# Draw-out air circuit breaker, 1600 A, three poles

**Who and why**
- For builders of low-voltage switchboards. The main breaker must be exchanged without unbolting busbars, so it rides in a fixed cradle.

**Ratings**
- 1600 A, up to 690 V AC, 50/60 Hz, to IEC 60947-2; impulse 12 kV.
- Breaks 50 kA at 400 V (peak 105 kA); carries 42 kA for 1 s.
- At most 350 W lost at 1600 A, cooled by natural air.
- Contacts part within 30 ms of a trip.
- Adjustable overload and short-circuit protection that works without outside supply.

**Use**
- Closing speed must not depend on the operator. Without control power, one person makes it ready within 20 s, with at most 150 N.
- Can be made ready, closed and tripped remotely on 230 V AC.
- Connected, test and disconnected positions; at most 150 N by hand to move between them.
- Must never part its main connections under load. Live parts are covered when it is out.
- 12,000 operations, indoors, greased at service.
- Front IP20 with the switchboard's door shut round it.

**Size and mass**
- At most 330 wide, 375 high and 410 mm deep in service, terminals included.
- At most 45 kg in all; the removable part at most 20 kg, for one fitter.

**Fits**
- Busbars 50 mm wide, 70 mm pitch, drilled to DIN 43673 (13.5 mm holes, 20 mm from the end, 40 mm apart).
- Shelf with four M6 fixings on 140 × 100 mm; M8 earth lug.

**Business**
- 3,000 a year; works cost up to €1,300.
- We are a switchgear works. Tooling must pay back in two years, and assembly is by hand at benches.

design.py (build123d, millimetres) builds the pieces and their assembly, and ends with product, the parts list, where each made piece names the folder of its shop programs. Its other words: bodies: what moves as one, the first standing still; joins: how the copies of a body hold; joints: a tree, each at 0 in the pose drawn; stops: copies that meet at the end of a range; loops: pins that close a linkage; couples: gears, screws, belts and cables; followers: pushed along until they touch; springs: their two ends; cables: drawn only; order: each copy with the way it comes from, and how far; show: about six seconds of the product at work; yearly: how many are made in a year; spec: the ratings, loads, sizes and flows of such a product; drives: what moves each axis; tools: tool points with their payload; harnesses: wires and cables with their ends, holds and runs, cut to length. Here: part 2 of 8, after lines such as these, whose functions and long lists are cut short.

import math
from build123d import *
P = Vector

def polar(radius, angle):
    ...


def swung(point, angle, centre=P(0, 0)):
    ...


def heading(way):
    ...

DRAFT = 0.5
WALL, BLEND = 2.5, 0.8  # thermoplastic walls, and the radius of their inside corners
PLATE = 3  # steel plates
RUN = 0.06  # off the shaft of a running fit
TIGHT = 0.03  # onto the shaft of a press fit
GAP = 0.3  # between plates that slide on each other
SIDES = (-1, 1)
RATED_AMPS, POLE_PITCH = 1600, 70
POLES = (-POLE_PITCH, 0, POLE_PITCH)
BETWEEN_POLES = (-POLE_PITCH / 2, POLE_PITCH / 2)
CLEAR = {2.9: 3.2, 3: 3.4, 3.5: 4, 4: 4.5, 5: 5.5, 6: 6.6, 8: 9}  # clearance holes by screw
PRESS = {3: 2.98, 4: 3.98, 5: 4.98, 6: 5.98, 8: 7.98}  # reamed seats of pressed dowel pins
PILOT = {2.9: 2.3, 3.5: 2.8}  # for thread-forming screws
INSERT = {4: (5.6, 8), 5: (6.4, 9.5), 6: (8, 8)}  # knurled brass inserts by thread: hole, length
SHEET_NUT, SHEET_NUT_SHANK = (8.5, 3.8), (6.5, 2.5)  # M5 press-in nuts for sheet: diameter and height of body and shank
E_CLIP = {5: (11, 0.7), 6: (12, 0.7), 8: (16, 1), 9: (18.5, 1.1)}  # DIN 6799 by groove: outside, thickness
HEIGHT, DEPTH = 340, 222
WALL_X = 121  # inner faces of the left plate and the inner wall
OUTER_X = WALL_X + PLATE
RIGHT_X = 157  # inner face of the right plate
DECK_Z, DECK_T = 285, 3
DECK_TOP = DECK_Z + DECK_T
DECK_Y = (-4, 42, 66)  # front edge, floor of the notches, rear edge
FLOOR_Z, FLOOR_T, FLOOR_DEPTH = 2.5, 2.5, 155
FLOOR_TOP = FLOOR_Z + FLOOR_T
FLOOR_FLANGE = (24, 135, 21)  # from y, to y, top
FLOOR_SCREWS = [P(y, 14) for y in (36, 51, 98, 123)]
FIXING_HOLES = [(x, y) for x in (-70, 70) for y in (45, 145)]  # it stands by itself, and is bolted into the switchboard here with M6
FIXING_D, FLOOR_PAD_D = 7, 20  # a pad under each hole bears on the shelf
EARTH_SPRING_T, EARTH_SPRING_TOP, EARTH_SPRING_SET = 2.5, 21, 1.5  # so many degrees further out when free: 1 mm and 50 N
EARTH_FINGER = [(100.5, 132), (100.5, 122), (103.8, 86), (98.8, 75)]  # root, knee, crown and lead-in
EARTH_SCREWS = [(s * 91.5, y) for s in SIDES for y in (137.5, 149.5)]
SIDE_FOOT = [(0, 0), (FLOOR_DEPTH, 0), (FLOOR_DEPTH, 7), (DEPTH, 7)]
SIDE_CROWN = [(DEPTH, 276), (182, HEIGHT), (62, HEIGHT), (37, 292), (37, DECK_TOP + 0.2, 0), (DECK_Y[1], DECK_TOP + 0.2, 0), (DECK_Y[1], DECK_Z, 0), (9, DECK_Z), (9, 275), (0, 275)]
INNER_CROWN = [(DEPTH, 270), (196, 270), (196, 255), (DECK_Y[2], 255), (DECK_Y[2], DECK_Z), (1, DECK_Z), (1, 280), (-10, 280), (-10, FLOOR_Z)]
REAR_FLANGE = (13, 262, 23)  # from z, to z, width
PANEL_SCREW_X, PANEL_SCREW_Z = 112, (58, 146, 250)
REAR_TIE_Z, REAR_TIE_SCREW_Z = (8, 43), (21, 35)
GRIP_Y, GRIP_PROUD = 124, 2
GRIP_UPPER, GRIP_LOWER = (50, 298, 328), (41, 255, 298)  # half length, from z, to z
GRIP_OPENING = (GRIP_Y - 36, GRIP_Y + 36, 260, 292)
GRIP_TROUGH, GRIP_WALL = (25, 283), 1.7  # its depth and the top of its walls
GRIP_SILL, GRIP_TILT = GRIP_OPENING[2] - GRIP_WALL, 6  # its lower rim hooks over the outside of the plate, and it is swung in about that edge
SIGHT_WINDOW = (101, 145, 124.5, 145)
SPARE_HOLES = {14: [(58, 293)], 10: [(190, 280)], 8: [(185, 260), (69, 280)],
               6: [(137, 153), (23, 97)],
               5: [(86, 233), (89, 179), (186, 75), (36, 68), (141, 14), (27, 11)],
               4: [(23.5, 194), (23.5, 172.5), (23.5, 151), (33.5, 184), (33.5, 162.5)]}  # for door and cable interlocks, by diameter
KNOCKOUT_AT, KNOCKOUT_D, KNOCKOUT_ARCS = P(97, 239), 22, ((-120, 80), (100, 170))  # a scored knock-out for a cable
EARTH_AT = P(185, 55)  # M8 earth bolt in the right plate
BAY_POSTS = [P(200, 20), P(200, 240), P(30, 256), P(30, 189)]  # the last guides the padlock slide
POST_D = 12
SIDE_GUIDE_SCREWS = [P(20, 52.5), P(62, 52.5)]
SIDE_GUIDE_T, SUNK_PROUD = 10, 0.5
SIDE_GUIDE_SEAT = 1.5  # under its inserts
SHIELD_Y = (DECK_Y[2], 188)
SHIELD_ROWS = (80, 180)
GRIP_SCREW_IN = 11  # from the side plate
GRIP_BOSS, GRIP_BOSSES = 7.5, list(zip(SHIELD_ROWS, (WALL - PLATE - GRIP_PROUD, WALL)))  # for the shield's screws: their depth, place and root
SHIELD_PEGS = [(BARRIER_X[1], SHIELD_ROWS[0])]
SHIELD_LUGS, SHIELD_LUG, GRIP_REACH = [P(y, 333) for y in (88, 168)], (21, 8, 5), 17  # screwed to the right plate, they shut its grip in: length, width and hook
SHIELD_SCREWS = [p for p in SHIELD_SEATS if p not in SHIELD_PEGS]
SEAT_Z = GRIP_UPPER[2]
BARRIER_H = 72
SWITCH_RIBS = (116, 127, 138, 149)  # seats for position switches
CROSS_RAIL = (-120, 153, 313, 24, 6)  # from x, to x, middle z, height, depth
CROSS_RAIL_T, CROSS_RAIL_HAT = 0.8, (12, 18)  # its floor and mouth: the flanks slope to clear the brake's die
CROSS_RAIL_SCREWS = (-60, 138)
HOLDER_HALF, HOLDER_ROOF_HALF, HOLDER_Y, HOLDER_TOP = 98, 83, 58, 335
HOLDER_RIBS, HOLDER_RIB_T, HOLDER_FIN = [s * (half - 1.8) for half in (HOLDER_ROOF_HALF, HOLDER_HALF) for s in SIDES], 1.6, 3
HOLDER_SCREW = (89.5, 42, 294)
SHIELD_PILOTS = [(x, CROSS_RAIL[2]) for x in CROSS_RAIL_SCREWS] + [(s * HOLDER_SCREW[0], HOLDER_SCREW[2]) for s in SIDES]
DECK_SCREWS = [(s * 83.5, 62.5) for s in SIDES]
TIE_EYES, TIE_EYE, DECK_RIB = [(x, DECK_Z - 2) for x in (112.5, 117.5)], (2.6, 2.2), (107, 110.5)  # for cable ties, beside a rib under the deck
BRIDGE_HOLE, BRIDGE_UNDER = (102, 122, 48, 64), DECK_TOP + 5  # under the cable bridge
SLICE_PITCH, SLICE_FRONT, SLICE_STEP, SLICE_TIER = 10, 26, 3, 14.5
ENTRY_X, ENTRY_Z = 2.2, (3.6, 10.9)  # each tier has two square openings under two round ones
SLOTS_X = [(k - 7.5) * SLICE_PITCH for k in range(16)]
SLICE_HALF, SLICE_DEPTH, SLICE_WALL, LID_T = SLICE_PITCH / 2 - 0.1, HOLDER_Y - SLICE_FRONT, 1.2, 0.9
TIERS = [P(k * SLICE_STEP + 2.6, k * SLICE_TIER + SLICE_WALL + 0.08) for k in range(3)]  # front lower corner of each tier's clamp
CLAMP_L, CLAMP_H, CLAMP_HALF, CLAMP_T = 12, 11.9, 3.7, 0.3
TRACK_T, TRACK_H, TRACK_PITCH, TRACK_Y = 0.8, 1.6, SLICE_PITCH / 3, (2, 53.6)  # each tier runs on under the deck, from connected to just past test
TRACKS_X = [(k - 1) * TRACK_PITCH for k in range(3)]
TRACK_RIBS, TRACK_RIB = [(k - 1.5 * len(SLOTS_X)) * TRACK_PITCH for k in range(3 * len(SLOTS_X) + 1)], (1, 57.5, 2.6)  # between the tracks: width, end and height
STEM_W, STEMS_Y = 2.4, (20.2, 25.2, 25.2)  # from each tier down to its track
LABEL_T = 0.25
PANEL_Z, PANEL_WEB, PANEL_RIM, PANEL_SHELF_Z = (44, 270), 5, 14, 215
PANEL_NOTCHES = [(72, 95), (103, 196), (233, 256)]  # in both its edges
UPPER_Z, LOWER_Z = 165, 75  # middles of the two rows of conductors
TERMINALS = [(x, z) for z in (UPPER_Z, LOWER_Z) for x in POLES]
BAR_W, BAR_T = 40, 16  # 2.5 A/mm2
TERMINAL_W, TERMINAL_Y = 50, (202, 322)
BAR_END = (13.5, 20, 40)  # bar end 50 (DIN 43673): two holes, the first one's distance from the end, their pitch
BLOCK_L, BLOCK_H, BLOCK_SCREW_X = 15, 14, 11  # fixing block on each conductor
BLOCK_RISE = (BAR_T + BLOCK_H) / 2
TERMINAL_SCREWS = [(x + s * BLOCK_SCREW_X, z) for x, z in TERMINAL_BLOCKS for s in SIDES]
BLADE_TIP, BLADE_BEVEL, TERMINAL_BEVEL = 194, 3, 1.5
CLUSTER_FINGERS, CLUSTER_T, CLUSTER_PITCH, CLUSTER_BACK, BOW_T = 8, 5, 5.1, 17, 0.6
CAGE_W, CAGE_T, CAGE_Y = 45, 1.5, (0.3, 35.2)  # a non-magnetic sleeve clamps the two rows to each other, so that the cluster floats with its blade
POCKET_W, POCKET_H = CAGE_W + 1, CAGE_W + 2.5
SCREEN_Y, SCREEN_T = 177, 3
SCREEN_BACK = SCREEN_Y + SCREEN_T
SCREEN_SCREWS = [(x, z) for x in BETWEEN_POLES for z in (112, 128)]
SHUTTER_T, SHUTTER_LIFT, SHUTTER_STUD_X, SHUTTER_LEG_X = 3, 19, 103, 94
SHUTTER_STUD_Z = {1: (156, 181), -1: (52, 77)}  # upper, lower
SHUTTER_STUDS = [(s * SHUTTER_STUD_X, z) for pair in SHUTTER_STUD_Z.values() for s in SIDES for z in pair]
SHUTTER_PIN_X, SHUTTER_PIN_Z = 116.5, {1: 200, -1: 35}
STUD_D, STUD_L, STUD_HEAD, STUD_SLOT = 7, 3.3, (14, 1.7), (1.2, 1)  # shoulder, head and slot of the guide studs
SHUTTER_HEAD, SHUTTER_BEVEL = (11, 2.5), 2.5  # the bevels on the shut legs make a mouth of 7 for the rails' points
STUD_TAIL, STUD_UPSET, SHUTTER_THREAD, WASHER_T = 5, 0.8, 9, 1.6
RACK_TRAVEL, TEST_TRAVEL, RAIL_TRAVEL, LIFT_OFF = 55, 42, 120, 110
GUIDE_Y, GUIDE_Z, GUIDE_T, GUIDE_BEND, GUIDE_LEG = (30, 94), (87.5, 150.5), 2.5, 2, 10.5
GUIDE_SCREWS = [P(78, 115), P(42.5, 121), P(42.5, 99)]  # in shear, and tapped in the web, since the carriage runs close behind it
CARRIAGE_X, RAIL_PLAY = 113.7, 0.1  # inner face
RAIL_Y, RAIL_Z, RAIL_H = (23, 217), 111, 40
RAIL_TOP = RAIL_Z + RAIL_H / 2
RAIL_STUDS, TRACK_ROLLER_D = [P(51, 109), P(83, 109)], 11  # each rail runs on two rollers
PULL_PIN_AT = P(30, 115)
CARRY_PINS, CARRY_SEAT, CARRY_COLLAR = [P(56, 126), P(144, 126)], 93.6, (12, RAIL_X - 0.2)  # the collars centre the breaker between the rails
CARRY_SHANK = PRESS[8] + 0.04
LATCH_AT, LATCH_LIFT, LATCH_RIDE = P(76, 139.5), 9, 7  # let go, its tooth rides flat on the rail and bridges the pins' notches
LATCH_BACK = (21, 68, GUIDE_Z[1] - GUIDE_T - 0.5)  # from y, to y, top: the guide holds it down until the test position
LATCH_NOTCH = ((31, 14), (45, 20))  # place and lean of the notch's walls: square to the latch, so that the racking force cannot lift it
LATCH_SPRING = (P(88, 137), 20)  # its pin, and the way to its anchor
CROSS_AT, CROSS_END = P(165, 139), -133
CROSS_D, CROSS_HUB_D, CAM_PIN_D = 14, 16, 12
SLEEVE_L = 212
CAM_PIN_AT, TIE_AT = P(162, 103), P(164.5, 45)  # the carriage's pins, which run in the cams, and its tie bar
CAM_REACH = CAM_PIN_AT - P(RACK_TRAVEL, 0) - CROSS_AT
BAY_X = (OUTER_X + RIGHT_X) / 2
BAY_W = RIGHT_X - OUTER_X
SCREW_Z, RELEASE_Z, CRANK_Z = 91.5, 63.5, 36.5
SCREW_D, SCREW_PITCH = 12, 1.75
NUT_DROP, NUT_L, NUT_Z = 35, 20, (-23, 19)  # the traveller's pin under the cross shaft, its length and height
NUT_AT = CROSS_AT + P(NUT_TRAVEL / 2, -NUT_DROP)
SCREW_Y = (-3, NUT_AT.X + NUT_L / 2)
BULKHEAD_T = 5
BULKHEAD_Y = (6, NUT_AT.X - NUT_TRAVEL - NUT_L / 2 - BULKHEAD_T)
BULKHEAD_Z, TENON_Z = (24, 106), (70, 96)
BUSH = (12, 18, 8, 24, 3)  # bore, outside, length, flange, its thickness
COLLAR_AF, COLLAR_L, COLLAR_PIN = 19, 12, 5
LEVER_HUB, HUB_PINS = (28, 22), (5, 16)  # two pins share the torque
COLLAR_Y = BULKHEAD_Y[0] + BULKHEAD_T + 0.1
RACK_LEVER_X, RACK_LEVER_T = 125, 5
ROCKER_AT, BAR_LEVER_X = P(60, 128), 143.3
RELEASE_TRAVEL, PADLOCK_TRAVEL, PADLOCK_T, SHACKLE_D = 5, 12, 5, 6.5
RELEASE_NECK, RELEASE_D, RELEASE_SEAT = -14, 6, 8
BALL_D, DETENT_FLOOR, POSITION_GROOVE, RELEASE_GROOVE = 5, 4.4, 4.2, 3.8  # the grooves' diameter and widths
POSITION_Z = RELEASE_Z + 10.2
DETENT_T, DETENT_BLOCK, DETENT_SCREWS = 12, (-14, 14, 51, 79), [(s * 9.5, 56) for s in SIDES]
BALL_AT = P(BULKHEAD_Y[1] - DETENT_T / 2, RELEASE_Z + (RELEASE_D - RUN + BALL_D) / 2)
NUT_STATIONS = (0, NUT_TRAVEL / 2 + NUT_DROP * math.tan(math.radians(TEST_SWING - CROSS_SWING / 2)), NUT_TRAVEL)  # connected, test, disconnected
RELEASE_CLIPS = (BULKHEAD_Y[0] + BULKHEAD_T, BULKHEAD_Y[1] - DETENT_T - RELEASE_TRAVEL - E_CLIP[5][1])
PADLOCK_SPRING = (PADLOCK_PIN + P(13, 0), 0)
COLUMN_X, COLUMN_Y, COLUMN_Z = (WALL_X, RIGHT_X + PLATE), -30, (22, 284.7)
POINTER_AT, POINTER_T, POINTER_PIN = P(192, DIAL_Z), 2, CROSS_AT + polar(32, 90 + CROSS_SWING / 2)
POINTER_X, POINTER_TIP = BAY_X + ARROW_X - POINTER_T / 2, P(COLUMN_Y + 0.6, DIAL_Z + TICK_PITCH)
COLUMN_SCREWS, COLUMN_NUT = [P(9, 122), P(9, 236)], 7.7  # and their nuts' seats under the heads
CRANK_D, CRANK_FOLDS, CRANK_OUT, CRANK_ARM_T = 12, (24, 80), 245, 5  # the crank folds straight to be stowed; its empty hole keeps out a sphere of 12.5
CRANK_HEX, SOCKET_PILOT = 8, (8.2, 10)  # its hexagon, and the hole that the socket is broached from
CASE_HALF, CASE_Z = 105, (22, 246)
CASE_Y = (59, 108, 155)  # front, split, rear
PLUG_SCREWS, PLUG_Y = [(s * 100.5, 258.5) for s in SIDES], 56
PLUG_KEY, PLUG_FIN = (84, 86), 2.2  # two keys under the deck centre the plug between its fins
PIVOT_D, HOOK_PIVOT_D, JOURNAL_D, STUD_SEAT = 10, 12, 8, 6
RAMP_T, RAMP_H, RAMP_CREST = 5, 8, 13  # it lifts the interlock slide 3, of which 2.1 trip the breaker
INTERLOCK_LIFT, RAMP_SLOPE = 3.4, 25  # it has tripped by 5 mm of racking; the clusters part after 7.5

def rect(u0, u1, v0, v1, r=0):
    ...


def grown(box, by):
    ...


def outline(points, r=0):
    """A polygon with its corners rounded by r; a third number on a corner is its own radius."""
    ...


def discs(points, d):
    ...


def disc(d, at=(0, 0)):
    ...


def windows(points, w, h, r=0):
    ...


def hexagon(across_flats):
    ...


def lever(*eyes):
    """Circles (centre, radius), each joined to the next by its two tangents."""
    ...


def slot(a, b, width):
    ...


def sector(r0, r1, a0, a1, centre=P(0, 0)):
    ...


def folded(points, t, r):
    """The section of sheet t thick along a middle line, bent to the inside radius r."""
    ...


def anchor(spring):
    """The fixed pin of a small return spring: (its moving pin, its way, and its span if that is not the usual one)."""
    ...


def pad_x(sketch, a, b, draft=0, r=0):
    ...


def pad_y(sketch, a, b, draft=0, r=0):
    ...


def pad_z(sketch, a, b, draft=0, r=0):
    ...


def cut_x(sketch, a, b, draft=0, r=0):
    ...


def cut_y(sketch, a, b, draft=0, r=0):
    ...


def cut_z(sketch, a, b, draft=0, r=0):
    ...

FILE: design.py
def blank(sketch, t, *openings):
    """A flat piece on z = 0 with its holes."""
    pad_z(sketch, 0, t)
    for opening in openings:
        cut_z(opening, 0, t)


def turned(start, *steps, edge=0.3):
    """A shaft along z from start: (diameter, to z) for each step, both ends chamfered."""
    points, z = [], start
    for d, end in steps:
        points += [(d / 2, z), (d / 2, end)]
        z = end
    first, last = points[0][0], points[-1][0]
    points = [(0, start), (first - edge, start), (first, start + edge), *points[1:-1], (last, z - edge), (last - edge, z), (0, z)]
    revolve(Plane.XZ * outline(points), Axis.Z)


def clip_groove(groove, z):
    outside, t = E_CLIP[groove]
    cut_z(disc(outside) - disc(groove), z - 0.025, z + t + 0.025)


def insert_seats(places, face, way):
    """Seats for M4 brass inserts, sunk along y from a face, and room for the screws' tips."""
    cut_y(discs(places, INSERT[4][0] + 0.07), face, face + way * INSERT[4][1], DRAFT)
    cut_y(discs(places, CLEAR[4]), face, face + way * 12, DRAFT)


# ================================================================ cradle frame
def grip_window(bottom=GRIP_SILL - GAP, step=GRIP_UPPER[1] - GAP):
    (upper, _, top), lower = GRIP_UPPER, GRIP_LOWER[0]
    return outline([(GRIP_Y + u, z) for u, z in ((-lower, bottom), (lower, bottom), (lower, step), (upper, step), (upper, top), (-upper, top), (-upper, step), (-lower, step))], 2)


def wall_features(way):
    """What the left plate (way 1) and the inner wall (-1) share: holes for floor and guides, and the rear flange."""
    low, high, width = REAR_FLANGE
    outside = PLATE * (way < 0)
    cut_z(discs(FLOOR_SCREWS + GUIDE_SCREWS, CLEAR[5]), 0, PLATE)
    cut_z(discs(SIDE_GUIDE_SCREWS, 7.5), 0, PLATE)
    cut_z(discs(SIDE_GUIDE_SCREWS, 13.44 - 2 * SUNK_PROUD), outside, outside + way * PLATE, 45)
    cut_z(rect(DEPTH - 2 * PLATE, DEPTH + 1, low - PLATE, high + PLATE), 0, PLATE)
    pad_y(folded([(DEPTH - 3 * PLATE, PLATE / 2), (DEPTH - PLATE / 2, PLATE / 2), (DEPTH - PLATE / 2, outside + way * width)], PLATE, PLATE), low, high)
    cut_x(discs([(z, outside + way * (OUTER_X - PANEL_SCREW_X)) for z in PANEL_SCREW_Z + REAR_TIE_SCREW_Z], SHEET_NUT_SHANK[0]), DEPTH - PLATE, DEPTH)


def make_left_plate():
    with BuildPart() as part:
        blank(outline(SIDE_FOOT + SIDE_CROWN, 1.5), PLATE, grip_window(), rect(*SIGHT_WINDOW, 1), disc(10.2, CROSS_AT))
        for d, places in SPARE_HOLES.items():
            cut_z(discs(places, d), 0, PLATE)
        for arc in KNOCKOUT_ARCS:
            cut_z(sector(KNOCKOUT_D / 2 - 0.15, KNOCKOUT_D / 2 + 0.15, *arc, KNOCKOUT_AT), 0, 0.3)
        wall_features(1)
    return part.part


def bay_openings():
    tenons = windows([(y + BULKHEAD_T / 2, sum(TENON_Z) / 2) for y in BULKHEAD_Y], BULKHEAD_T + 0.15, TENON_Z[1] - TENON_Z[0] + 0.15)
    return tenons, discs(BAY_POSTS, CLEAR[5]), disc(JOURNAL_D, ROCKER_AT), disc(CROSS_HUB_D + 0.2, CROSS_AT)


def make_inner_wall():
    with BuildPart() as part:
        blank(outline([(FLOOR_DEPTH, FLOOR_Z), *SIDE_FOOT[2:], *INNER_CROWN], 1.5), PLATE, *bay_openings(), disc(STUD_SEAT, POINTER_AT))
        wall_features(-1)
    return part.part


def make_right_plate():
    with BuildPart() as part:
        blank(outline(SIDE_FOOT + SIDE_CROWN, 1.5), PLATE, grip_window(), *bay_openings())
        cut_z(discs(COLUMN_SCREWS, CLEAR[4]) + discs(SHIELD_LUGS, CLEAR[3.5]) + disc(CLEAR[8], EARTH_AT) + disc(PRESS[3], anchor(PADLOCK_SPRING)), 0, PLATE)
    return part.part


def make_floor():
    front, rear, top = FLOOR_FLANGE
    x, z = WALL_X - FLOOR_T / 2, FLOOR_T / 2
    flat = WALL_X - 2 * FLOOR_T
    with BuildPart() as part:
        blank(rect(-flat, flat, 0, FLOOR_DEPTH) + rect(-WALL_X, WALL_X, 0, front - FLOOR_T), FLOOR_T, discs(FIXING_HOLES, FIXING_D), discs(EARTH_SCREWS, 5))
        pad_y(folded([(-x, top - FLOOR_Z), (-x, z), (x, z), (x, top - FLOOR_Z)], FLOOR_T, FLOOR_T) - rect(-flat, flat, 0, FLOOR_T), front, rear)
        cut_x(discs([p - P(0, FLOOR_Z) for p in FLOOR_SCREWS], SHEET_NUT_SHANK[0]), -WALL_X, WALL_X)
    return part.part


def make_floor_pad():
    return tube(FLOOR_PAD_D, FIXING_D, FLOOR_Z)


def earth_spring(side):
    t, (x, root) = EARTH_SPRING_T, EARTH_FINGER[0]
    with BuildPart() as part:
        pad_y(folded([(side * (x - 15), FLOOR_TOP + t / 2), (side * x, FLOOR_TOP + t / 2), (side * x, EARTH_SPRING_TOP)], t, t), root, FLOOR_DEPTH)
        pad_z(folded([(side * u, y) for u, y in EARTH_FINGER], t, t), FLOOR_TOP + 2 * t, EARTH_SPRING_TOP)
        cut_z(discs(EARTH_SCREWS, CLEAR[5]), FLOOR_TOP, FLOOR_TOP + t)
    return part.part


def make_left_earth_spring():
    return earth_spring(-1)


def make_right_earth_spring():
    return earth_spring(1)


def make_rear_tie():
    """An angle between the rear flanges, which shuts the floor under the clusters."""
    low, high = REAR_TIE_Z
    half, inner = PANEL_SCREW_X + 8, OUTER_X - REAR_FLANGE[2] - 1
    with BuildPart() as part:
        pad_x(folded([(FLOOR_DEPTH - DEPTH, low + PLATE / 2), (PLATE / 2, low + PLATE / 2), (PLATE / 2, high)], PLATE, PLATE), -inner, inner)
        pad_y(rect(-half, half, low + 2 * PLATE + 1, high, 2), 0, PLATE)
        cut_y(discs([(s * PANEL_SCREW_X, z) for s in SIDES for z in REAR_TIE_SCREW_Z], CLEAR[5]), 0, PLATE)
    return part.part


def make_interlock_ramp():
    """Holds the breaker tripped between the connected and the test position."""
    half, top, crest = TEST_TRAVEL / 2, RAMP_H, RAMP_CREST
    end = top - (half - crest) * math.tan(math.radians(RAMP_SLOPE))
    with BuildPart() as part:
        blank(outline([(-half, 0, 0), (half, 0, 0), (half, end, 0), (crest, top), (-crest, top), (-half, end, 0)], 1), RAMP_T)
    return part.part


def make_side_guide():
    """Its ramped nose steers the breaker's foot as it goes in."""
    screws = [p - SIDE_GUIDE_SCREWS[0] for p in SIDE_GUIDE_SCREWS]
    toe, crest, hollow = P(-18, 1.5), P(-5, SIDE_GUIDE_T), -14.5
    with BuildPart() as part:
        pad_z(rect(toe.X, screws[1].X + 6.3, -6.3, 6.3, 6), 0, SIDE_GUIDE_T, 1)
        for x0, x1 in ((hollow, -6.2), (6.2, screws[1].X - 6.2)):
            cut_z(rect(x0, x1, -4, 4, 2), 0, SIDE_GUIDE_T - WALL, 1, BLEND)
        pad_y(outline([(hollow, toe.Y), (hollow, crest.Y), crest, crest - P(0, WALL)]), -4, 4)
        cut_y(outline([toe, crest, (toe.X, crest.Y)]), -7, 7)
        cut_z(discs(screws, INSERT[6][0] + 0.1), SIDE_GUIDE_T, SIDE_GUIDE_SEAT, DRAFT)
        cut_z(discs(screws, CLEAR[6]), 0, SIDE_GUIDE_SEAT)
    return part.part


def spacer_post(d, length):
    with BuildPart() as part:
        turned(0, (d, length))
        cut_z(disc(5), 0, length)
    return part.part


def make_bay_post():
    return spacer_post(POST_D, BAY_W)


def grip_pocket():
    with BuildPart() as part:
        pad_x(rect(*GRIP_OPENING, 2), -PLATE - GRIP_PROUD, GRIP_TROUGH[0] - GRIP_WALL, DRAFT, BLEND)
    return part.part


def grip_boss_cores(y, root):
    """A boss's pilot hole, and the pocket that cores out its root."""
    with BuildPart() as part:
        pad_z(disc(PILOT[3.5] + 0.1, (GRIP_SCREW_IN, y)), SEAT_Z, SEAT_Z - GRIP_BOSS, DRAFT)
        pad_z(slot((root + 1, y), (GRIP_SCREW_IN - 5, y), PILOT[3.5]), SEAT_Z, SEAT_Z - GRIP_BOSS + 2, DRAFT)
    return part.part


def lifting_grip(bosses):
    """Lines the lifting opening, keeps the fingers out of the arc space and carries the shield; x = 0 is the plate's inner face."""
    (front, rear, _, high), (depth, brim) = GRIP_OPENING, GRIP_TROUGH
    upper, step, top = GRIP_UPPER
    face, reach, lining = -PLATE - GRIP_PROUD, GRIP_REACH, grown(GRIP_OPENING, GRIP_WALL)[:3]
    with BuildPart() as part:
        pad_x(grip_window(GRIP_SILL, step), 0, -PLATE)
        pad_x(grip_window(GRIP_LOWER[1], step), -PLATE, face, 10)
        pad_x(rect(GRIP_Y - upper - 2, SHIELD_Y[1] - 3, GRIP_SILL, top, 2), 0, WALL)
        cut_x(rect(GRIP_Y - upper + WALL, GRIP_Y + upper - WALL, step + WALL, top - WALL, 1.5), WALL, face + WALL, DRAFT, BLEND)
        cut_x(rect(front + 0.5, rear - 0.5, high + 2.8, step + 5, 2), WALL, face + 2, DRAFT, BLEND / 2)
        cut_x(windows([(y, (GRIP_SILL + step) / 2) for y in (front - 2.6, rear + 2.6)], 1.6, step - GRIP_SILL - 4, 0.7), WALL, face + 2, DRAFT, BLEND / 2)
        pad_x(rect(*lining, top, 3.7) & rect(0, DEPTH, 0, brim), WALL, depth, DRAFT)
        pad_x(rect(front + 2, rear - 2, high - 0.5, high + WALL), WALL, reach, DRAFT)  # the fingers bear here
        add(grip_pocket(), mode=Mode.SUBTRACT)
        pad_x(rect(GRIP_Y - upper, SHIELD_Y[1] - 5, top - WALL, top, 0.5), WALL, reach, DRAFT)
        for y, root in bosses:
            pad_x(rect(y - 3.5, y + 3.5, top - GRIP_BOSS, top - 0.5, 1.2), root, reach - 2, DRAFT)
            add(grip_boss_cores(y, root), mode=Mode.SUBTRACT)
    return part.part


def make_left_grip():
    return lifting_grip(GRIP_BOSSES)


def make_right_grip():
    with BuildPart() as part:
        add(lifting_grip([]))
        mirror(about=Plane.YZ, mode=Mode.REPLACE)
    return part.part


# ================================================================ top shield and control terminals
def make_top_shield():
    (front, rear), left, right = SHIELD_Y, GAP - WALL_X, RIGHT_X
    under = HEIGHT - PLATE
    (rail_z, rail_h), (length, width, hook) = CROSS_RAIL[2:4], SHIELD_LUG
    with BuildPart() as part:
        pad_x(outline([(front, DECK_TOP), (front + 0.45, HEIGHT, 3), (rear, HEIGHT, 1), (rear, under), (rear - 0.1, SEAT_Z + 2), (rear - WALL, SEAT_Z + 2), (rear - WALL - 0.1, under),
                       (front + 3.9, under), (front + 3.45, DECK_TOP)]), left, right)
        for x, s in zip((left, right), SIDES):
            cut_y(outline([(x, under), (x, DECK_TOP), (x - s * 0.45, DECK_TOP)]), front, rear)
        cut_z(rect(HOLDER_HALF + 2, right + 1, front - 1, front + 5), DECK_TOP, rail_z - rail_h / 2, DRAFT)
        pad_z(discs(SHIELD_SCREWS, 13), under, SEAT_Z, DRAFT)
        cut_z(discs(SHIELD_SCREWS, 8.5), HEIGHT, SEAT_Z + WALL, DRAFT)
        cut_z(discs(SHIELD_SCREWS, CLEAR[3.5]), SEAT_Z, SEAT_Z + WALL)
        pad_z(discs(SHIELD_PEGS, 4.5), under, SEAT_Z, DRAFT)
        pad_z(discs(SHIELD_PEGS, PILOT[3.5] - 0.2), SEAT_Z, SEAT_Z - 3)
        for lug in SHIELD_LUGS:
            pad_z(rect(RIGHT_X - length, RIGHT_X, lug.X - width / 2, lug.X + width / 2, 1), under, SEAT_Z, DRAFT)
            pad_z(rect(RIGHT_X - length + 0.2, RIGHT_X - GRIP_REACH - 0.1, lug.X - width / 2 + 0.2, lug.X + width / 2 - 0.2, 1), SEAT_Z, SEAT_Z - hook, 2)
        cut_x(discs(SHIELD_LUGS, PILOT[3.5]), RIGHT_X, RIGHT_X - GRIP_REACH)
        pad_y(windows([(x, (SEAT_Z - 2 + under) / 2) for x in SWITCH_RIBS], 2.4, under - SEAT_Z + 2, 0.5), front + 2, front - 6, DRAFT)
        pad_y(rect(SWITCH_RIBS[0] - 1.3, SWITCH_RIBS[-1] + 1.3, SEAT_Z - 3, SEAT_Z - 1), front + 2, front - 4, DRAFT)
        for x, z in SHIELD_PILOTS:
            pad_z(windows([(x, front + 5)], 8, 5, 1), under, z - 4.5, DRAFT)
        cut_y(discs(SHIELD_PILOTS, PILOT[3.5]), front - 1, front + 8)
    return part.part


def make_gas_barrier():
    """Keeps the arc gases of neighbouring poles apart under the shield."""
    seats = [(0, y - SHIELD_ROWS[0]) for y in SHIELD_ROWS]
    with BuildPart() as part:
        pad_z(rect(-1.7, 1.7, -8, seats[1][1]), 0, -BARRIER_H, DRAFT)
        pad_z(discs(seats, 8), 0, -12, DRAFT)
        cut_z(discs(seats, PILOT[3.5]), 0, -9)
    return part.part


def make_cross_rail():
    left, right, _, height, depth = CROSS_RAIL
    t = CROSS_RAIL_T
    floor, mouth = CROSS_RAIL_HAT
    hat = [(-t / 2, floor / 2), (t / 2 - depth, mouth / 2), (t / 2 - depth, height / 2)]
    with BuildPart() as part:
        pad_x(folded([(y, -z) for y, z in hat[::-1]] + hat, t, t), left, right)
        cut_y(discs([(x, 0) for x in CROSS_RAIL_SCREWS], CLEAR[3.5]), -t, 0)
    return part.part


def make_terminal_holder():
    back, wall, catch = HOLDER_Y + 2, SHIELD_Y[0], DECK_TOP + 3 * SLICE_TIER + 0.1
    x, seat, z = HOLDER_SCREW
    screws, fins = [(s * x, z) for s in SIDES], windows([(u, HOLDER_TOP) for u in HOLDER_RIBS], HOLDER_RIB_T + 0.3, 2 * HOLDER_FIN)
    with BuildPart() as part:
        pad_y(rect(-HOLDER_HALF, HOLDER_HALF, DECK_TOP, HOLDER_TOP, 1), HOLDER_Y, back)
        pad_y(rect(-HOLDER_ROOF_HALF, HOLDER_ROOF_HALF, HOLDER_TOP - 2, HOLDER_TOP), HOLDER_Y, 34, 1)
        pad_y(windows([(u, (DECK_TOP + HOLDER_TOP) / 2) for u in HOLDER_RIBS], HOLDER_RIB_T, HOLDER_TOP - DECK_TOP - 1), HOLDER_Y, HOLDER_Y - 4, DRAFT)
        for end in (HOLDER_Y - 4, wall):
            pad_y(fins, back, end, DRAFT)
        pad_y(windows([(u, (DECK_TOP + catch - 3) / 2) for u in SLOTS_X], 2, catch - 3 - DECK_TOP), HOLDER_Y, HOLDER_Y - 3)  # a rib for each slice
        cut_y(rect(SLOTS_X[0] - SLICE_PITCH / 2, SLOTS_X[-1] + SLICE_PITCH / 2, catch - 2.4, catch), HOLDER_Y, back)  # for their barbs
        pad_y(rect(-HOLDER_HALF, HOLDER_HALF, HOLDER_TOP - WALL, HOLDER_TOP, 1), back, wall, DRAFT)
        pad_y(discs(screws, 11), HOLDER_Y, seat, DRAFT)
        pad_y(discs(screws, 11), back, wall, DRAFT)
        pad_y(windows([(u, DECK_TOP + 4.5) for u, _ in DECK_SCREWS], 7, 9), back, wall, DRAFT)
        cut_y(discs(screws, CLEAR[3.5] + 0.4), seat, wall, DRAFT)
        cut_z(discs(DECK_SCREWS, PILOT[2.9]), DECK_TOP, DECK_TOP + 8)
    return part.part


def slice_stairs():
    return [(k * SLICE_STEP, (k + up) * SLICE_TIER) for k in range(3) for up in (0, 1)]


def slice_room():
    back, top = TRACK_Y[1] + 0.2 - SLICE_FRONT, 3 * SLICE_TIER
    front = [(y + 2.5, z + (SLICE_WALL if z == 0 else -SLICE_WALL)) for y, z in slice_stairs()]
    return outline(front + [(back - 6, top - SLICE_WALL), (back - 6, top - 3.6), (back, top - 3.6), (back, SLICE_WALL)])


def make_terminal_slice():
    """Three tiers, each with two wire entries and two tool openings; open on its right side. Its top is a barbed arm."""
    half, depth, top = SLICE_HALF, SLICE_DEPTH, 3 * SLICE_TIER
    arm = [(depth + 2.1, top, 0), (depth + 2.1, top + 0.7, 0), (depth + 5, top - 0.3, 0), (depth + 5, top - 1.2, 0), (depth - 9, top - 1.2, 0), (depth - 9, top - 2.4, 0), (depth, top - 2.4)]
    with BuildPart() as part:
        pad_x(outline(slice_stairs() + arm + [(depth, 0)], 0.4), half, -half, DRAFT)
        cut_x(slice_room() + [rect(y - 0.2, y + STEM_W + 0.2, -1, 2) for y in STEMS_Y[:2]], half, 1 - half, DRAFT)
        for k, tier in enumerate(TIERS):
            end, z = tier.X + CLAMP_L, k * SLICE_TIER
            pad_x(rect(end + 0.1, end + 1.4, z + 3.4, z + SLICE_TIER - 1), 1 - half, half - LID_T, DRAFT)  # stops the wire and backs the spring
            if k:
                pad_x(rect(tier.X - 1, end - SLICE_STEP + 2, z - SLICE_WALL + 0.1, z + SLICE_WALL + 0.08), 1 - half, half - LID_T, DRAFT)
            cut_y(windows([(s * ENTRY_X, z + ENTRY_Z[0]) for s in SIDES], 3, 3.4, 0.3) + discs([(s * ENTRY_X, z + ENTRY_Z[1]) for s in SIDES], 3.5), k * SLICE_STEP - 0.1, tier.X)
        cut_y(rect(-1.1, 1.1, 0, top - 2), depth, depth - 3.1)
    return part.part


def make_slice_lid():
    with BuildPart() as part:
        with BuildSketch():
            add(slice_room())
            offset(amount=0.02, kind=Kind.INTERSECTION)
        extrude(amount=LID_T)
    return part.part


def track(k):
    """A tier's current bar; its stem is folded down through the deck, and runs on edge under it as the track of a plug contact."""
    (y, z, _), x, stem, way = TIERS[k] + P(0, TRACK_T / 2), TRACKS_X[k], STEMS_Y[k], -1 if k else 1
    (tip, end), under, neck = (v - SLICE_FRONT for v in TRACK_Y), -DECK_T - TRACK_H, (x + way * 1.7, x + way * CLAMP_HALF)
    with BuildPart() as part:
        pad_z(rect(-CLAMP_HALF, CLAMP_HALF, y, y + CLAMP_L) + rect(*neck, y, stem + STEM_W), z - TRACK_T / 2, z + TRACK_T / 2)
        pad_y(folded([(neck[1], z), (x, z), (x, -DECK_T)], TRACK_T, TRACK_T), stem, stem + STEM_W)
        pad_x(outline([(tip, -DECK_T), (end, -DECK_T), (end, under), (tip + 3, under), (tip, under + 1)]), x - TRACK_T / 2, x + TRACK_T / 2)
    return part.part


def make_lower_track():
    return track(0)


def make_middle_track():
    return track(1)


def make_upper_track():
    return track(2)


def make_clamp_spring():
    """Push-in clamp: each of its two tongues presses a wire onto the current bar."""
    roof = CLAMP_H - CLAMP_T / 2
    with BuildPart() as part:
        pad_x(folded([(CLAMP_L, roof), (-1.4, roof), (8.5, TRACK_T)], CLAMP_T, 4 * CLAMP_T), -CLAMP_HALF, CLAMP_HALF)
        cut_x(Pos(8.5, TRACK_T) * Rot(Z=heading(P(-9.9, roof - TRACK_T))) * rect(-1, 9, -1, 1), -0.4, 0.4)
    return part.part

def make_terminal_deck():
    (front, notch, rear), (inner, outer), (width, end, height) = DECK_Y, PLUG_KEY, TRACK_RIB
    half = len(SLOTS_X) * SLICE_PITCH / 2
    with BuildPart() as part:
        pad_z(rect(-OUTER_X, RIGHT_X + PLATE, front, notch, 1) + rect(GAP - WALL_X, RIGHT_X - GAP, front, rear), DECK_Z, DECK_TOP)
        pad_z(rect(*DECK_RIB, front, 30), DECK_Z, DECK_Z - 10.5, DRAFT)
        pad_z(rect(109, WALL_X - GAP, front, front + WALL), DECK_Z, DECK_Z - 5.5, DRAFT)
        cut_y(windows(TIE_EYES, *TIE_EYE), front - 1, front + 3)
        pad_z(rect(104, 135, 50, 62, 1), DECK_TOP, DECK_TOP + 11, DRAFT)  # cable bridge
        cut_z(rect(104 + WALL, 135 - WALL, 50 + WALL, 62 - WALL), DECK_Z, DECK_TOP + 11 - WALL, DRAFT)
        cut_z(rect(*BRIDGE_HOLE), DECK_Z, BRIDGE_UNDER, 3)
        rib = outline([(-0.2, -2.5), (0.2, -2.5), (width / 2, 1), (width / 2, end), (-width / 2, end), (-width / 2, 1)])
        pad_z(Sketch() + [Pos(x, 0) * rib for x in TRACK_RIBS], DECK_Z, DECK_Z - height)  # they part the tracks, keep fingers off them and lead the contacts in
        for s in SIDES:
            pad_z(outline([(s * x, y) for x, y in ((inner, front + 1), (inner + 0.6, front + 1), (outer, front + 6), (outer, PLUG_Y), (inner, PLUG_Y))]), DECK_Z, DECK_Z - 2.2)
        cut_z(rect(-half - 1, half + 1, end, rear + 2, 1), DECK_Z, DECK_TOP)
        cut_z(rect(-half, half, TRACK_Y[1], end), DECK_TOP, DECK_TOP - GAP)  # clears the slices' gate marks
        for u, stem in zip(TRACKS_X, STEMS_Y):
            cut_z(windows([(x + u, end) for x in SLOTS_X], TRACK_T + 0.6, 2 * (end + GAP - SLICE_FRONT - stem)), DECK_Z, DECK_TOP)
        cut_z(discs(DECK_SCREWS, CLEAR[2.9]), DECK_Z, DECK_TOP)
    return part.part


def label(w, h, r=1):
    with BuildPart() as part:
        blank(windows([(0, 0)], w, h, r), LABEL_T)
    return part.part


def make_terminal_label():
    return label(162, 24)


def make_switch_label():
    return label(41, 20)


# ================================================================ rear panel, terminals, clusters, shutters
def block_screws(x, z):
    """The two screws of a conductor's fixing block: over the upper row, under the lower."""
    return [(x + s * BLOCK_SCREW_X, z + (BLOCK_RISE if z == UPPER_Z else -BLOCK_RISE)) for s in SIDES]


def make_rear_panel():
    (low, high), back = PANEL_Z, DEPTH + PANEL_WEB
    with BuildPart() as part:
        pad_y(rect(-OUTER_X, OUTER_X, low, high, 2), DEPTH, DEPTH + PANEL_RIM, 1)
        cut_y(rect(4 - OUTER_X, OUTER_X - 4, low + 4, high - 4, 2), DEPTH + PANEL_RIM, back, 1)
        pad_y(windows([(x, (low + high) / 2) for x in BETWEEN_POLES], 5, high - low - 4), back, back + 25, 1)  # phase barriers
        pad_y(windows([(0, z) for z in (108, 132, 200, 222, 240)], 2 * OUTER_X - 4, 5), back, DEPTH + PANEL_RIM - 1, 1)
        pad_y(windows([(0, PANEL_SHELF_Z)], 2 * (OUTER_X - REAR_FLANGE[2]) - 2, 7, 1), DEPTH, CASE_Y[2] + 4, 1)  # keeps the arc gases off the clusters
        pad_y(windows([(x, (PANEL_SHELF_Z + high) / 2) for x in BETWEEN_POLES], 6, high - PANEL_SHELF_Z - 1), DEPTH, SHIELD_ROWS[1] + 2, 1)
        pad_y(windows(TERMINALS, POCKET_W + 10, POCKET_H + 10, 3), DEPTH, SCREEN_BACK, 1)
        pad_y(discs(SCREEN_SCREWS, 12), DEPTH, SCREEN_BACK, 1)
        pad_y(windows([(0, z + s * (POCKET_H / 2 - 2)) for z in (UPPER_Z, LOWER_Z) for s in SIDES], 2 * POLE_PITCH, 5), DEPTH, SCREEN_BACK + 8, 1)  # ribs tie the pockets against short-circuit forces
        pad_y(windows([(x + s * (POCKET_W / 2 - 2), (UPPER_Z + LOWER_Z) / 2) for x in POLES for s in SIDES], 5, UPPER_Z - LOWER_Z), DEPTH, SCREEN_BACK + 8, 1)
        for z0, z1 in PANEL_NOTCHES:
            cut_y(windows([(s * OUTER_X, (z0 + z1) / 2) for s in SIDES], 3, z1 - z0), DEPTH, DEPTH + PANEL_RIM / 2, 1)
        lean = 2 * (DEPTH - SCREEN_BACK) * math.tan(math.radians(DRAFT))
        cut_y(windows(TERMINALS, POCKET_W + lean, POCKET_H + lean), SCREEN_BACK, DEPTH, DRAFT)
        pad_y(windows([(x, z + s * (POCKET_H / 2 - 3.5)) for x, z in TERMINALS for s in SIDES], 8, 10), DEPTH, SCREEN_BACK + CAGE_Y[1] + GAP, 1)  # stops of the clusters
        cut_y(windows(TERMINALS, BAR_W + 0.5, BAR_T + 0.5), back, DEPTH, 1)
        cut_y(discs(TERMINAL_SCREWS, CLEAR[6]), DEPTH, back)
        cut_y(discs([(s * PANEL_SCREW_X, z) for s in SIDES for z in PANEL_SCREW_Z], CLEAR[5]), DEPTH, back)
        insert_seats(SCREEN_SCREWS, SCREEN_BACK, 1)
    return part.part


def make_main_terminal():
    """y = 0 is the shoulder, on the panel's back."""
    inner, outer = (y - DEPTH - PANEL_WEB for y in TERMINAL_Y)
    hole, from_end, pitch = BAR_END
    with BuildPart() as part:
        pad_z(rect(-TERMINAL_W / 2, TERMINAL_W / 2, 0, outer) + rect(-BAR_W / 2, BAR_W / 2, inner, 0), -BAR_T / 2, BAR_T / 2)
        chamfer(part.edges().filter_by(Axis.X).group_by(Axis.Y)[0], TERMINAL_BEVEL)
        cut_z(discs([(0, outer - from_end - k * pitch) for k in range(2)], hole), -BAR_T / 2, BAR_T / 2)
    return part.part


def make_fixing_block():
    with BuildPart() as part:
        blank(windows([(0, 0)], BAR_W, BLOCK_H), BLOCK_L, discs([(s * BLOCK_SCREW_X, 0) for s in SIDES], 6))
    return part.part


def make_cluster_finger():
    """Bridges blade and terminal, with a lead-in of 20 degrees; its middle tooth meets the opposite finger's when the blade is out."""
    face, tooth = BAR_T / 2, (BLADE_TIP + 1.5 - SCREEN_BACK, TERMINAL_Y[0] - 0.2 - SCREEN_BACK)
    with BuildPart() as part:
        blank(outline([(0.2, CLUSTER_BACK), (0.2, face + 1.2), (3.5, face), (6.5, face), (8.5, face + 2), (tooth[0], face + 2), (tooth[0], GAP), (tooth[1], GAP),
                       (tooth[1], face + 2), (27, face + 2), (29, face), (32, face), (35, face + 3), (35, CLUSTER_BACK)], 1), CLUSTER_T)
    return part.part


def make_cluster_spring():
    """A slotted bow: its crown bears on the cage, a tongue presses each end of each finger."""
    t, half = BOW_T, CLUSTER_FINGERS * CLUSTER_PITCH / 2 - 0.4
    foot, crown = CLUSTER_BACK + t / 2 - 0.2, CAGE_W / 2 - CAGE_T - t / 2
    with BuildPart() as part:
        pad_x(folded([(0.3, foot), (4, foot), (15, crown), (20.5, crown), (31.5, foot), (35.2, foot)], t, 3), -half, half)
        cut_z(windows([((k - CLUSTER_FINGERS / 2) * CLUSTER_PITCH, y) for k in range(1, CLUSTER_FINGERS) for y in (5.5, 30)], 1.2, 13), foot - 1, crown + 1)
    return part.part


def make_cluster_cage():
    with BuildPart() as part:
        pad_y(windows([(0, 0)], CAGE_W, CAGE_W, CAGE_T + 1) - windows([(0, 0)], CAGE_W - 2 * CAGE_T, CAGE_W - 2 * CAGE_T, 1), *CAGE_Y)
    return part.part


def make_cluster_screen():
    with BuildPart() as part:
        blank(rect(-110, 110, PANEL_Z[0], 200, 3), SCREEN_T, windows(TERMINALS, BAR_W + 3, BAR_T + 3, 1), discs(SCREEN_SCREWS, CLEAR[4]), discs(SHUTTER_STUDS, 5.2))
    return part.part


def shutter(way, row):
    """Drawn open, with its two legs on the edges of the rails; way is 1 for the one that rises."""
    near, far = SHUTTER_STUD_Z[way][::way]
    far += way * SHUTTER_LIFT
    foot, edge, back = RAIL_Z + way * RAIL_H / 2, row + way * (BAR_T / 2 + 0.5), far + way * 9
    leg = CARRIAGE_X + PLATE
    half = [(WALL_X - 1, back, 3), (WALL_X - 1, edge, 1), (leg, edge, 1), (leg, foot, 0), (SHUTTER_LEG_X, foot, 0), (SHUTTER_LEG_X, edge, 2)]
    with BuildPart() as part:
        blank(outline(half + [(-x, z, r) for x, z, r in half[::-1]]), SHUTTER_T, discs([(s * SHUTTER_PIN_X, SHUTTER_PIN_Z[way]) for s in SIDES], PRESS[3]))
        for s in SIDES:
            cut_z(slot((s * SHUTTER_STUD_X, near + way * 0.1), (s * SHUTTER_STUD_X, far - way * 0.1), STUD_D + 0.2), 0, SHUTTER_T)
        cut_x(outline([(foot, SHUTTER_T - SHUTTER_BEVEL), (foot, SHUTTER_T), (foot + way * SHUTTER_BEVEL, SHUTTER_T)]), -WALL_X, WALL_X)
    return part.part


def make_upper_shutter():
    return shutter(1, UPPER_Z)


def make_lower_shutter():
    return shutter(-1, LOWER_Z)


def make_guide_stud():
    """A shoulder rivet, its tail upset behind the carriage plate; z = 0 is the shoulder's seat."""
    with BuildPart() as part:
        turned(-PLATE - STUD_UPSET, (STUD_D, -PLATE), (STUD_TAIL, 0), (STUD_D, STUD_L), (STUD_HEAD[0], STUD_L + STUD_HEAD[1]))
    return part.part


def make_shutter_stud():
    """An insulating M5 shoulder screw with a low slotted head; z = 0 is the shoulder's seat."""
    (head, height), (width, depth) = SHUTTER_HEAD, STUD_SLOT
    top = STUD_L + height
    with BuildPart() as part:
        turned(-SHUTTER_THREAD, (STUD_TAIL, 0), (STUD_D, STUD_L), (head, top))
        cut_z(windows([(0, 0)], head + 1, width), top, top - depth)
    return part.part


# ================================================================ guides, carriage, rails
def guide(way):
    low, high = GUIDE_Z[0] + GUIDE_T / 2, GUIDE_Z[1] - GUIDE_T / 2
    web, leg = way * GUIDE_T / 2, way * GUIDE_LEG
    with BuildPart() as part:
        pad_y(folded([(leg, low), (web, low), (web, high), (leg, high)], GUIDE_T, GUIDE_BEND), *GUIDE_Y)
        cut_x(discs(GUIDE_SCREWS, 5), 0, way * GUIDE_T)
    return part.part


def make_left_guide():
    return guide(1)


def make_right_guide():
    return guide(-1)


def make_carriage_plate():
    low, high = GUIDE_Z[0] + GUIDE_T + 0.1, GUIDE_Z[1] - GUIDE_T - 0.1
    step, leg, rear, foot = CROSS_AT - P(10, 10), TIE_AT.X - 7.5, TIE_AT.X + 7.5, TIE_AT.Y - 8
    with BuildPart() as part:
        blank(outline([(GUIDE_Y[0], low), (leg - 6, low), (leg, foot), (rear, foot), (rear, step.Y), step, (step.X, high), (GUIDE_Y[0], high)], 2), PLATE,
              discs([*RAIL_STUDS, LATCH_AT], STUD_TAIL), disc(CAM_PIN_D, CAM_PIN_AT), disc(CLEAR[5], TIE_AT), disc(PRESS[3], anchor(LATCH_SPRING)))
    return part.part


def make_tie_bar():
    with BuildPart() as part:
        turned(-CARRIAGE_X, (12, CARRIAGE_X))
        for s in SIDES:
            cut_z(disc(5), s * CARRIAGE_X, s * (CARRIAGE_X - 12))
    return part.part


def make_cam_pin():
    with BuildPart() as part:
        turned(0, (CAM_PIN_D + TIGHT, WALL_X - 0.5 - CARRIAGE_X))
    return part.part


def latch_notch(play):
    """The notch in the rail, or with some play the latch's tooth."""
    walls = []
    for (y, lean), s in zip(LATCH_NOTCH, SIDES):
        slope, depth = math.tan(math.radians(lean)), (LATCH_AT.X - y) * math.tan(math.radians(LATCH_RIDE)) - play
        walls.append([(y - s * play - 3 * slope, RAIL_TOP + 3, 0), (y - s * play + depth * slope, RAIL_TOP - depth)])
    return outline(walls[0] + walls[1][::-1], 0.4 + play)


def make_rail():
    """Carries the breaker in two notches; its pointed rear end spreads the shutters."""
    (front, tip), low = RAIL_Y, RAIL_Z - RAIL_H / 2
    bevel = RAIL_H / 2 - 0.6
    with BuildPart() as part:
        blank(outline([(front, low), (tip - bevel, low), (tip, low + bevel, 0), (tip, RAIL_TOP - bevel, 0), (tip - bevel, RAIL_TOP), (front, RAIL_TOP)], 2), PLATE,
              slot(RAIL_STUDS[0] + P(0.1, 0), RAIL_STUDS[1] + P(RAIL_TRAVEL - 0.1, 0), TRACK_ROLLER_D + 0.2), disc(PRESS[8], PULL_PIN_AT), latch_notch(0))
        for pin in CARRY_PINS:
            cut_z(slot(pin + P(0, 0.1), pin + P(0, 10), 8.2), 0, PLATE)
    return part.part


def make_track_roller():
    return tube(TRACK_ROLLER_D, STUD_D + 0.08, PLATE)


def make_carrying_pin():
    """Pressed into a casing until its collar meets the cheek; z is the distance from the middle pole."""
    (collar, face), cheek = CARRY_COLLAR, CASE_HALF + PLATE
    with BuildPart() as part:
        turned(CARRY_SEAT + 0.4, (CARRY_SHANK, cheek), (collar, face), (8, face + PLATE))
        chamfer(part.edges().filter_by(GeomType.CIRCLE).group_by(SortBy.RADIUS)[-1].sort_by(Axis.Z)[-1], 1.2)
    return part.part


def make_rail_latch():
    """A thumb lifts it under its nose, just over the pull pin."""
    (nose, shoulder, top), tooth = LATCH_BACK, LATCH_NOTCH[0][0]
    heel = swung(P(14, RAIL_TOP - LATCH_AT.Y + 4), LATCH_LIFT)  # meets the rail when the latch is lifted
    arm = outline([(nose, top), (nose, top - 6), (tooth - 3, top - 6), (tooth - 3, RAIL_TOP, 1), (shoulder - 18, RAIL_TOP), LATCH_AT - P(0, 6), LATCH_AT + P(0, 6), (shoulder, top)], 2)
    with BuildPart() as part:
        blank(lever(((0, 0), 7), (heel, 4)) + Pos(-LATCH_AT) * (arm + latch_notch(0.25)), PLATE, disc(STUD_D + 0.2), disc(PRESS[3], LATCH_SPRING[0] - LATCH_AT))
    return part.part


# ================================================================ racking drive
def make_cross_shaft():
    with BuildPart() as part:
        turned(CROSS_END, (10, 0.2 - WALL_X), (CROSS_D, WALL_X - 0.5), (CROSS_HUB_D, RIGHT_X + PLATE), edge=0.8)
        cut_y(discs([(0, RACK_LEVER_X + RACK_LEVER_T + z) for z in HUB_PINS], PRESS[5]), -CROSS_D, CROSS_D)
    return part.part


def tube(outside, bore, length):
    with BuildPart() as part:
        blank(disc(outside), length, disc(bore))
    return part.part


def make_shaft_sleeve():
    """Glass cloth and resin, wound on once the cams are welded."""
    return tube(CROSS_D + 2, CROSS_D, SLEEVE_L)


def make_racking_cam():
    """A fork along +x that draws a pin of the carriage."""
    near, far = (CAM_PIN_AT - CROSS_AT).length, CAM_REACH.length
    with BuildPart() as part:
        blank(lever(((0, 0), 13), ((near, 0), 13.5), ((far - 3, 0), 11.5)), PLATE, disc(CROSS_D), slot((near - 0.5, 0), (far + 20, 0), CAM_PIN_D + 0.2))
    return part.part


def make_racking_lever():
    way = heading(NUT_AT - CROSS_AT)
    near, far = polar(NUT_DROP - 0.3, way), polar((NUT_AT - CROSS_AT).length + 0.3, way)
    with BuildPart() as part:
        blank(lever((far, 9.2), ((0, 0), 17), (POINTER_PIN - CROSS_AT, 5.5)), RACK_LEVER_T, disc(CROSS_HUB_D + 0.25), slot(near, far, 8.2), disc(PRESS[4], POINTER_PIN - CROSS_AT))
    return part.part


def make_lever_hub():
    with BuildPart() as part:
        blank(disc(LEVER_HUB[0]), LEVER_HUB[1], disc(CROSS_HUB_D))
        cut_y(discs([(0, z) for z in HUB_PINS], PRESS[5]), -LEVER_HUB[0], LEVER_HUB[0])
    return part.part


def make_hex_collar():
    with BuildPart() as part:
        blank(hexagon(COLLAR_AF), COLLAR_L, disc(SCREW_D))
        cut_y(disc(PRESS[4], (0, COLLAR_PIN)), -COLLAR_AF, COLLAR_AF)
    return part.part


def make_racking_screw():
    """M12 behind the rear bulkhead; the crank's 8 mm hexagon goes into its head."""
    front, rear = SCREW_Y
    with BuildPart() as part:
        turned(front, (18, BULKHEAD_Y[0] - BUSH[4] - 0.1), (SCREW_D - RUN, BULKHEAD_Y[1] + BULKHEAD_T), (SCREW_D, rear), edge=0.6)
        cut_z(hexagon(CRANK_HEX + 0.1), front, front + CRANK_HEX)
        cut_z(disc(SOCKET_PILOT[0]), front, front + SOCKET_PILOT[1])
        cut_z(disc(6), rear, rear - 14)
        cut_y(disc(PRESS[4], (0, COLLAR_Y + COLLAR_PIN)), -SCREW_D, SCREW_D)
    return part.part


def make_traveller():
    """The nut; its right face slides on the side plate."""
    left, rise = RACK_LEVER_X + RACK_LEVER_T + 0.5 - BAY_X, NUT_AT.Y - SCREW_Z
    with BuildPart() as part:
        pad_y(rect(left, BAY_W / 2 - 0.1, *NUT_Z), -NUT_L / 2, NUT_L / 2)
        cut_y(disc(SCREW_D) + disc(RELEASE_D, (0, POSITION_Z - SCREW_Z)), -NUT_L / 2, NUT_L / 2)
        cut_x(disc(PRESS[8], (0, rise)), left, BAY_W / 2)
    return part.part


def make_bulkhead():
    half = BAY_W / 2
    with BuildPart() as part:
        blank(rect(-half, half, *BULKHEAD_Z, 1) + rect(-half - PLATE, half + PLATE, *TENON_Z), BULKHEAD_T,
              disc(BUSH[1], (0, SCREW_Z)), discs([(0, RELEASE_Z), (0, POSITION_Z)], RELEASE_D + 0.2), discs(DETENT_SCREWS, CLEAR[4]), disc(CRANK_D + 0.3, (0, CRANK_Z)))
    return part.part


def detent_groove(z, width):
    cut_z(disc(2 * RELEASE_D) - disc(DETENT_FLOOR), z - width / 2, z + width / 2)


def make_position_rod():
    """Rides with the traveller; it has a groove for each of the three positions."""
    with BuildPart() as part:
        turned(BALL_AT.X - DETENT_T / 2, (RELEASE_D - RUN, NUT_AT.X - NUT_L / 2), (RELEASE_D + TIGHT, NUT_AT.X + NUT_L / 2), edge=0.6)
        for station in NUT_STATIONS:
            detent_groove(BALL_AT.X + station, POSITION_GROOVE)
    return part.part


def make_detent_block():
    """Guides both rods and the ball between them; y = 0 is the ball's bore."""
    with BuildPart() as part:
        pad_y(rect(*DETENT_BLOCK), -DETENT_T / 2, DETENT_T / 2)
        cut_y(discs([(0, RELEASE_Z), (0, POSITION_Z)], RELEASE_D + 0.1) + discs(DETENT_SCREWS, 4), -DETENT_T / 2, DETENT_T / 2)
        cut_z(disc(BALL_D + 0.1), RELEASE_Z, DETENT_BLOCK[3])
    return part.part


def make_release_button():
    with BuildPart() as part:
        turned(COLUMN_Y + 1, (9.5, RELEASE_NECK), edge=0.6)
        cut_z(disc(RELEASE_D), RELEASE_NECK, RELEASE_NECK - RELEASE_SEAT - 1)
    return part.part


def make_release_rod():
    with BuildPart() as part:
        turned(RELEASE_NECK - RELEASE_SEAT, (RELEASE_D + TIGHT, COLLAR_Y + COLLAR_L), (RELEASE_D - RUN, BULKHEAD_Y[1] + BULKHEAD_T + 1), edge=0.6)
        for y in RELEASE_CLIPS:
            clip_groove(5, y)
        detent_groove(BALL_AT.X - RELEASE_TRAVEL, RELEASE_GROOVE)
    return part.part


def make_lock_plate():
    """Its window holds two flats of the screw's hexagon until the release button pushes it off."""
    rise, half = SCREW_Z - RELEASE_Z, BAY_W / 2 - 0.5
    with BuildPart() as part:
        blank(outline([(-8, -8), (8, -8), (half, 10), (half, rise + 17), (-half, rise + 17), (-half, 10)], 2), PLATE, disc(RELEASE_D), windows([(0, rise)], COLLAR_AF + GAP, 24, 2))
    return part.part


ROCKER_CLIP, POINTER_CLIP = BAR_LEVER_X + PLATE + 0.1, POINTER_X + POINTER_T + 0.1


def make_rocker_pin():
    with BuildPart() as part:
        turned(WALL_X, (JOURNAL_D, OUTER_X), (14, BAR_LEVER_X - 0.1), (PIVOT_D, RIGHT_X), (JOURNAL_D, RIGHT_X + PLATE))
        clip_groove(8, ROCKER_CLIP)
    return part.part
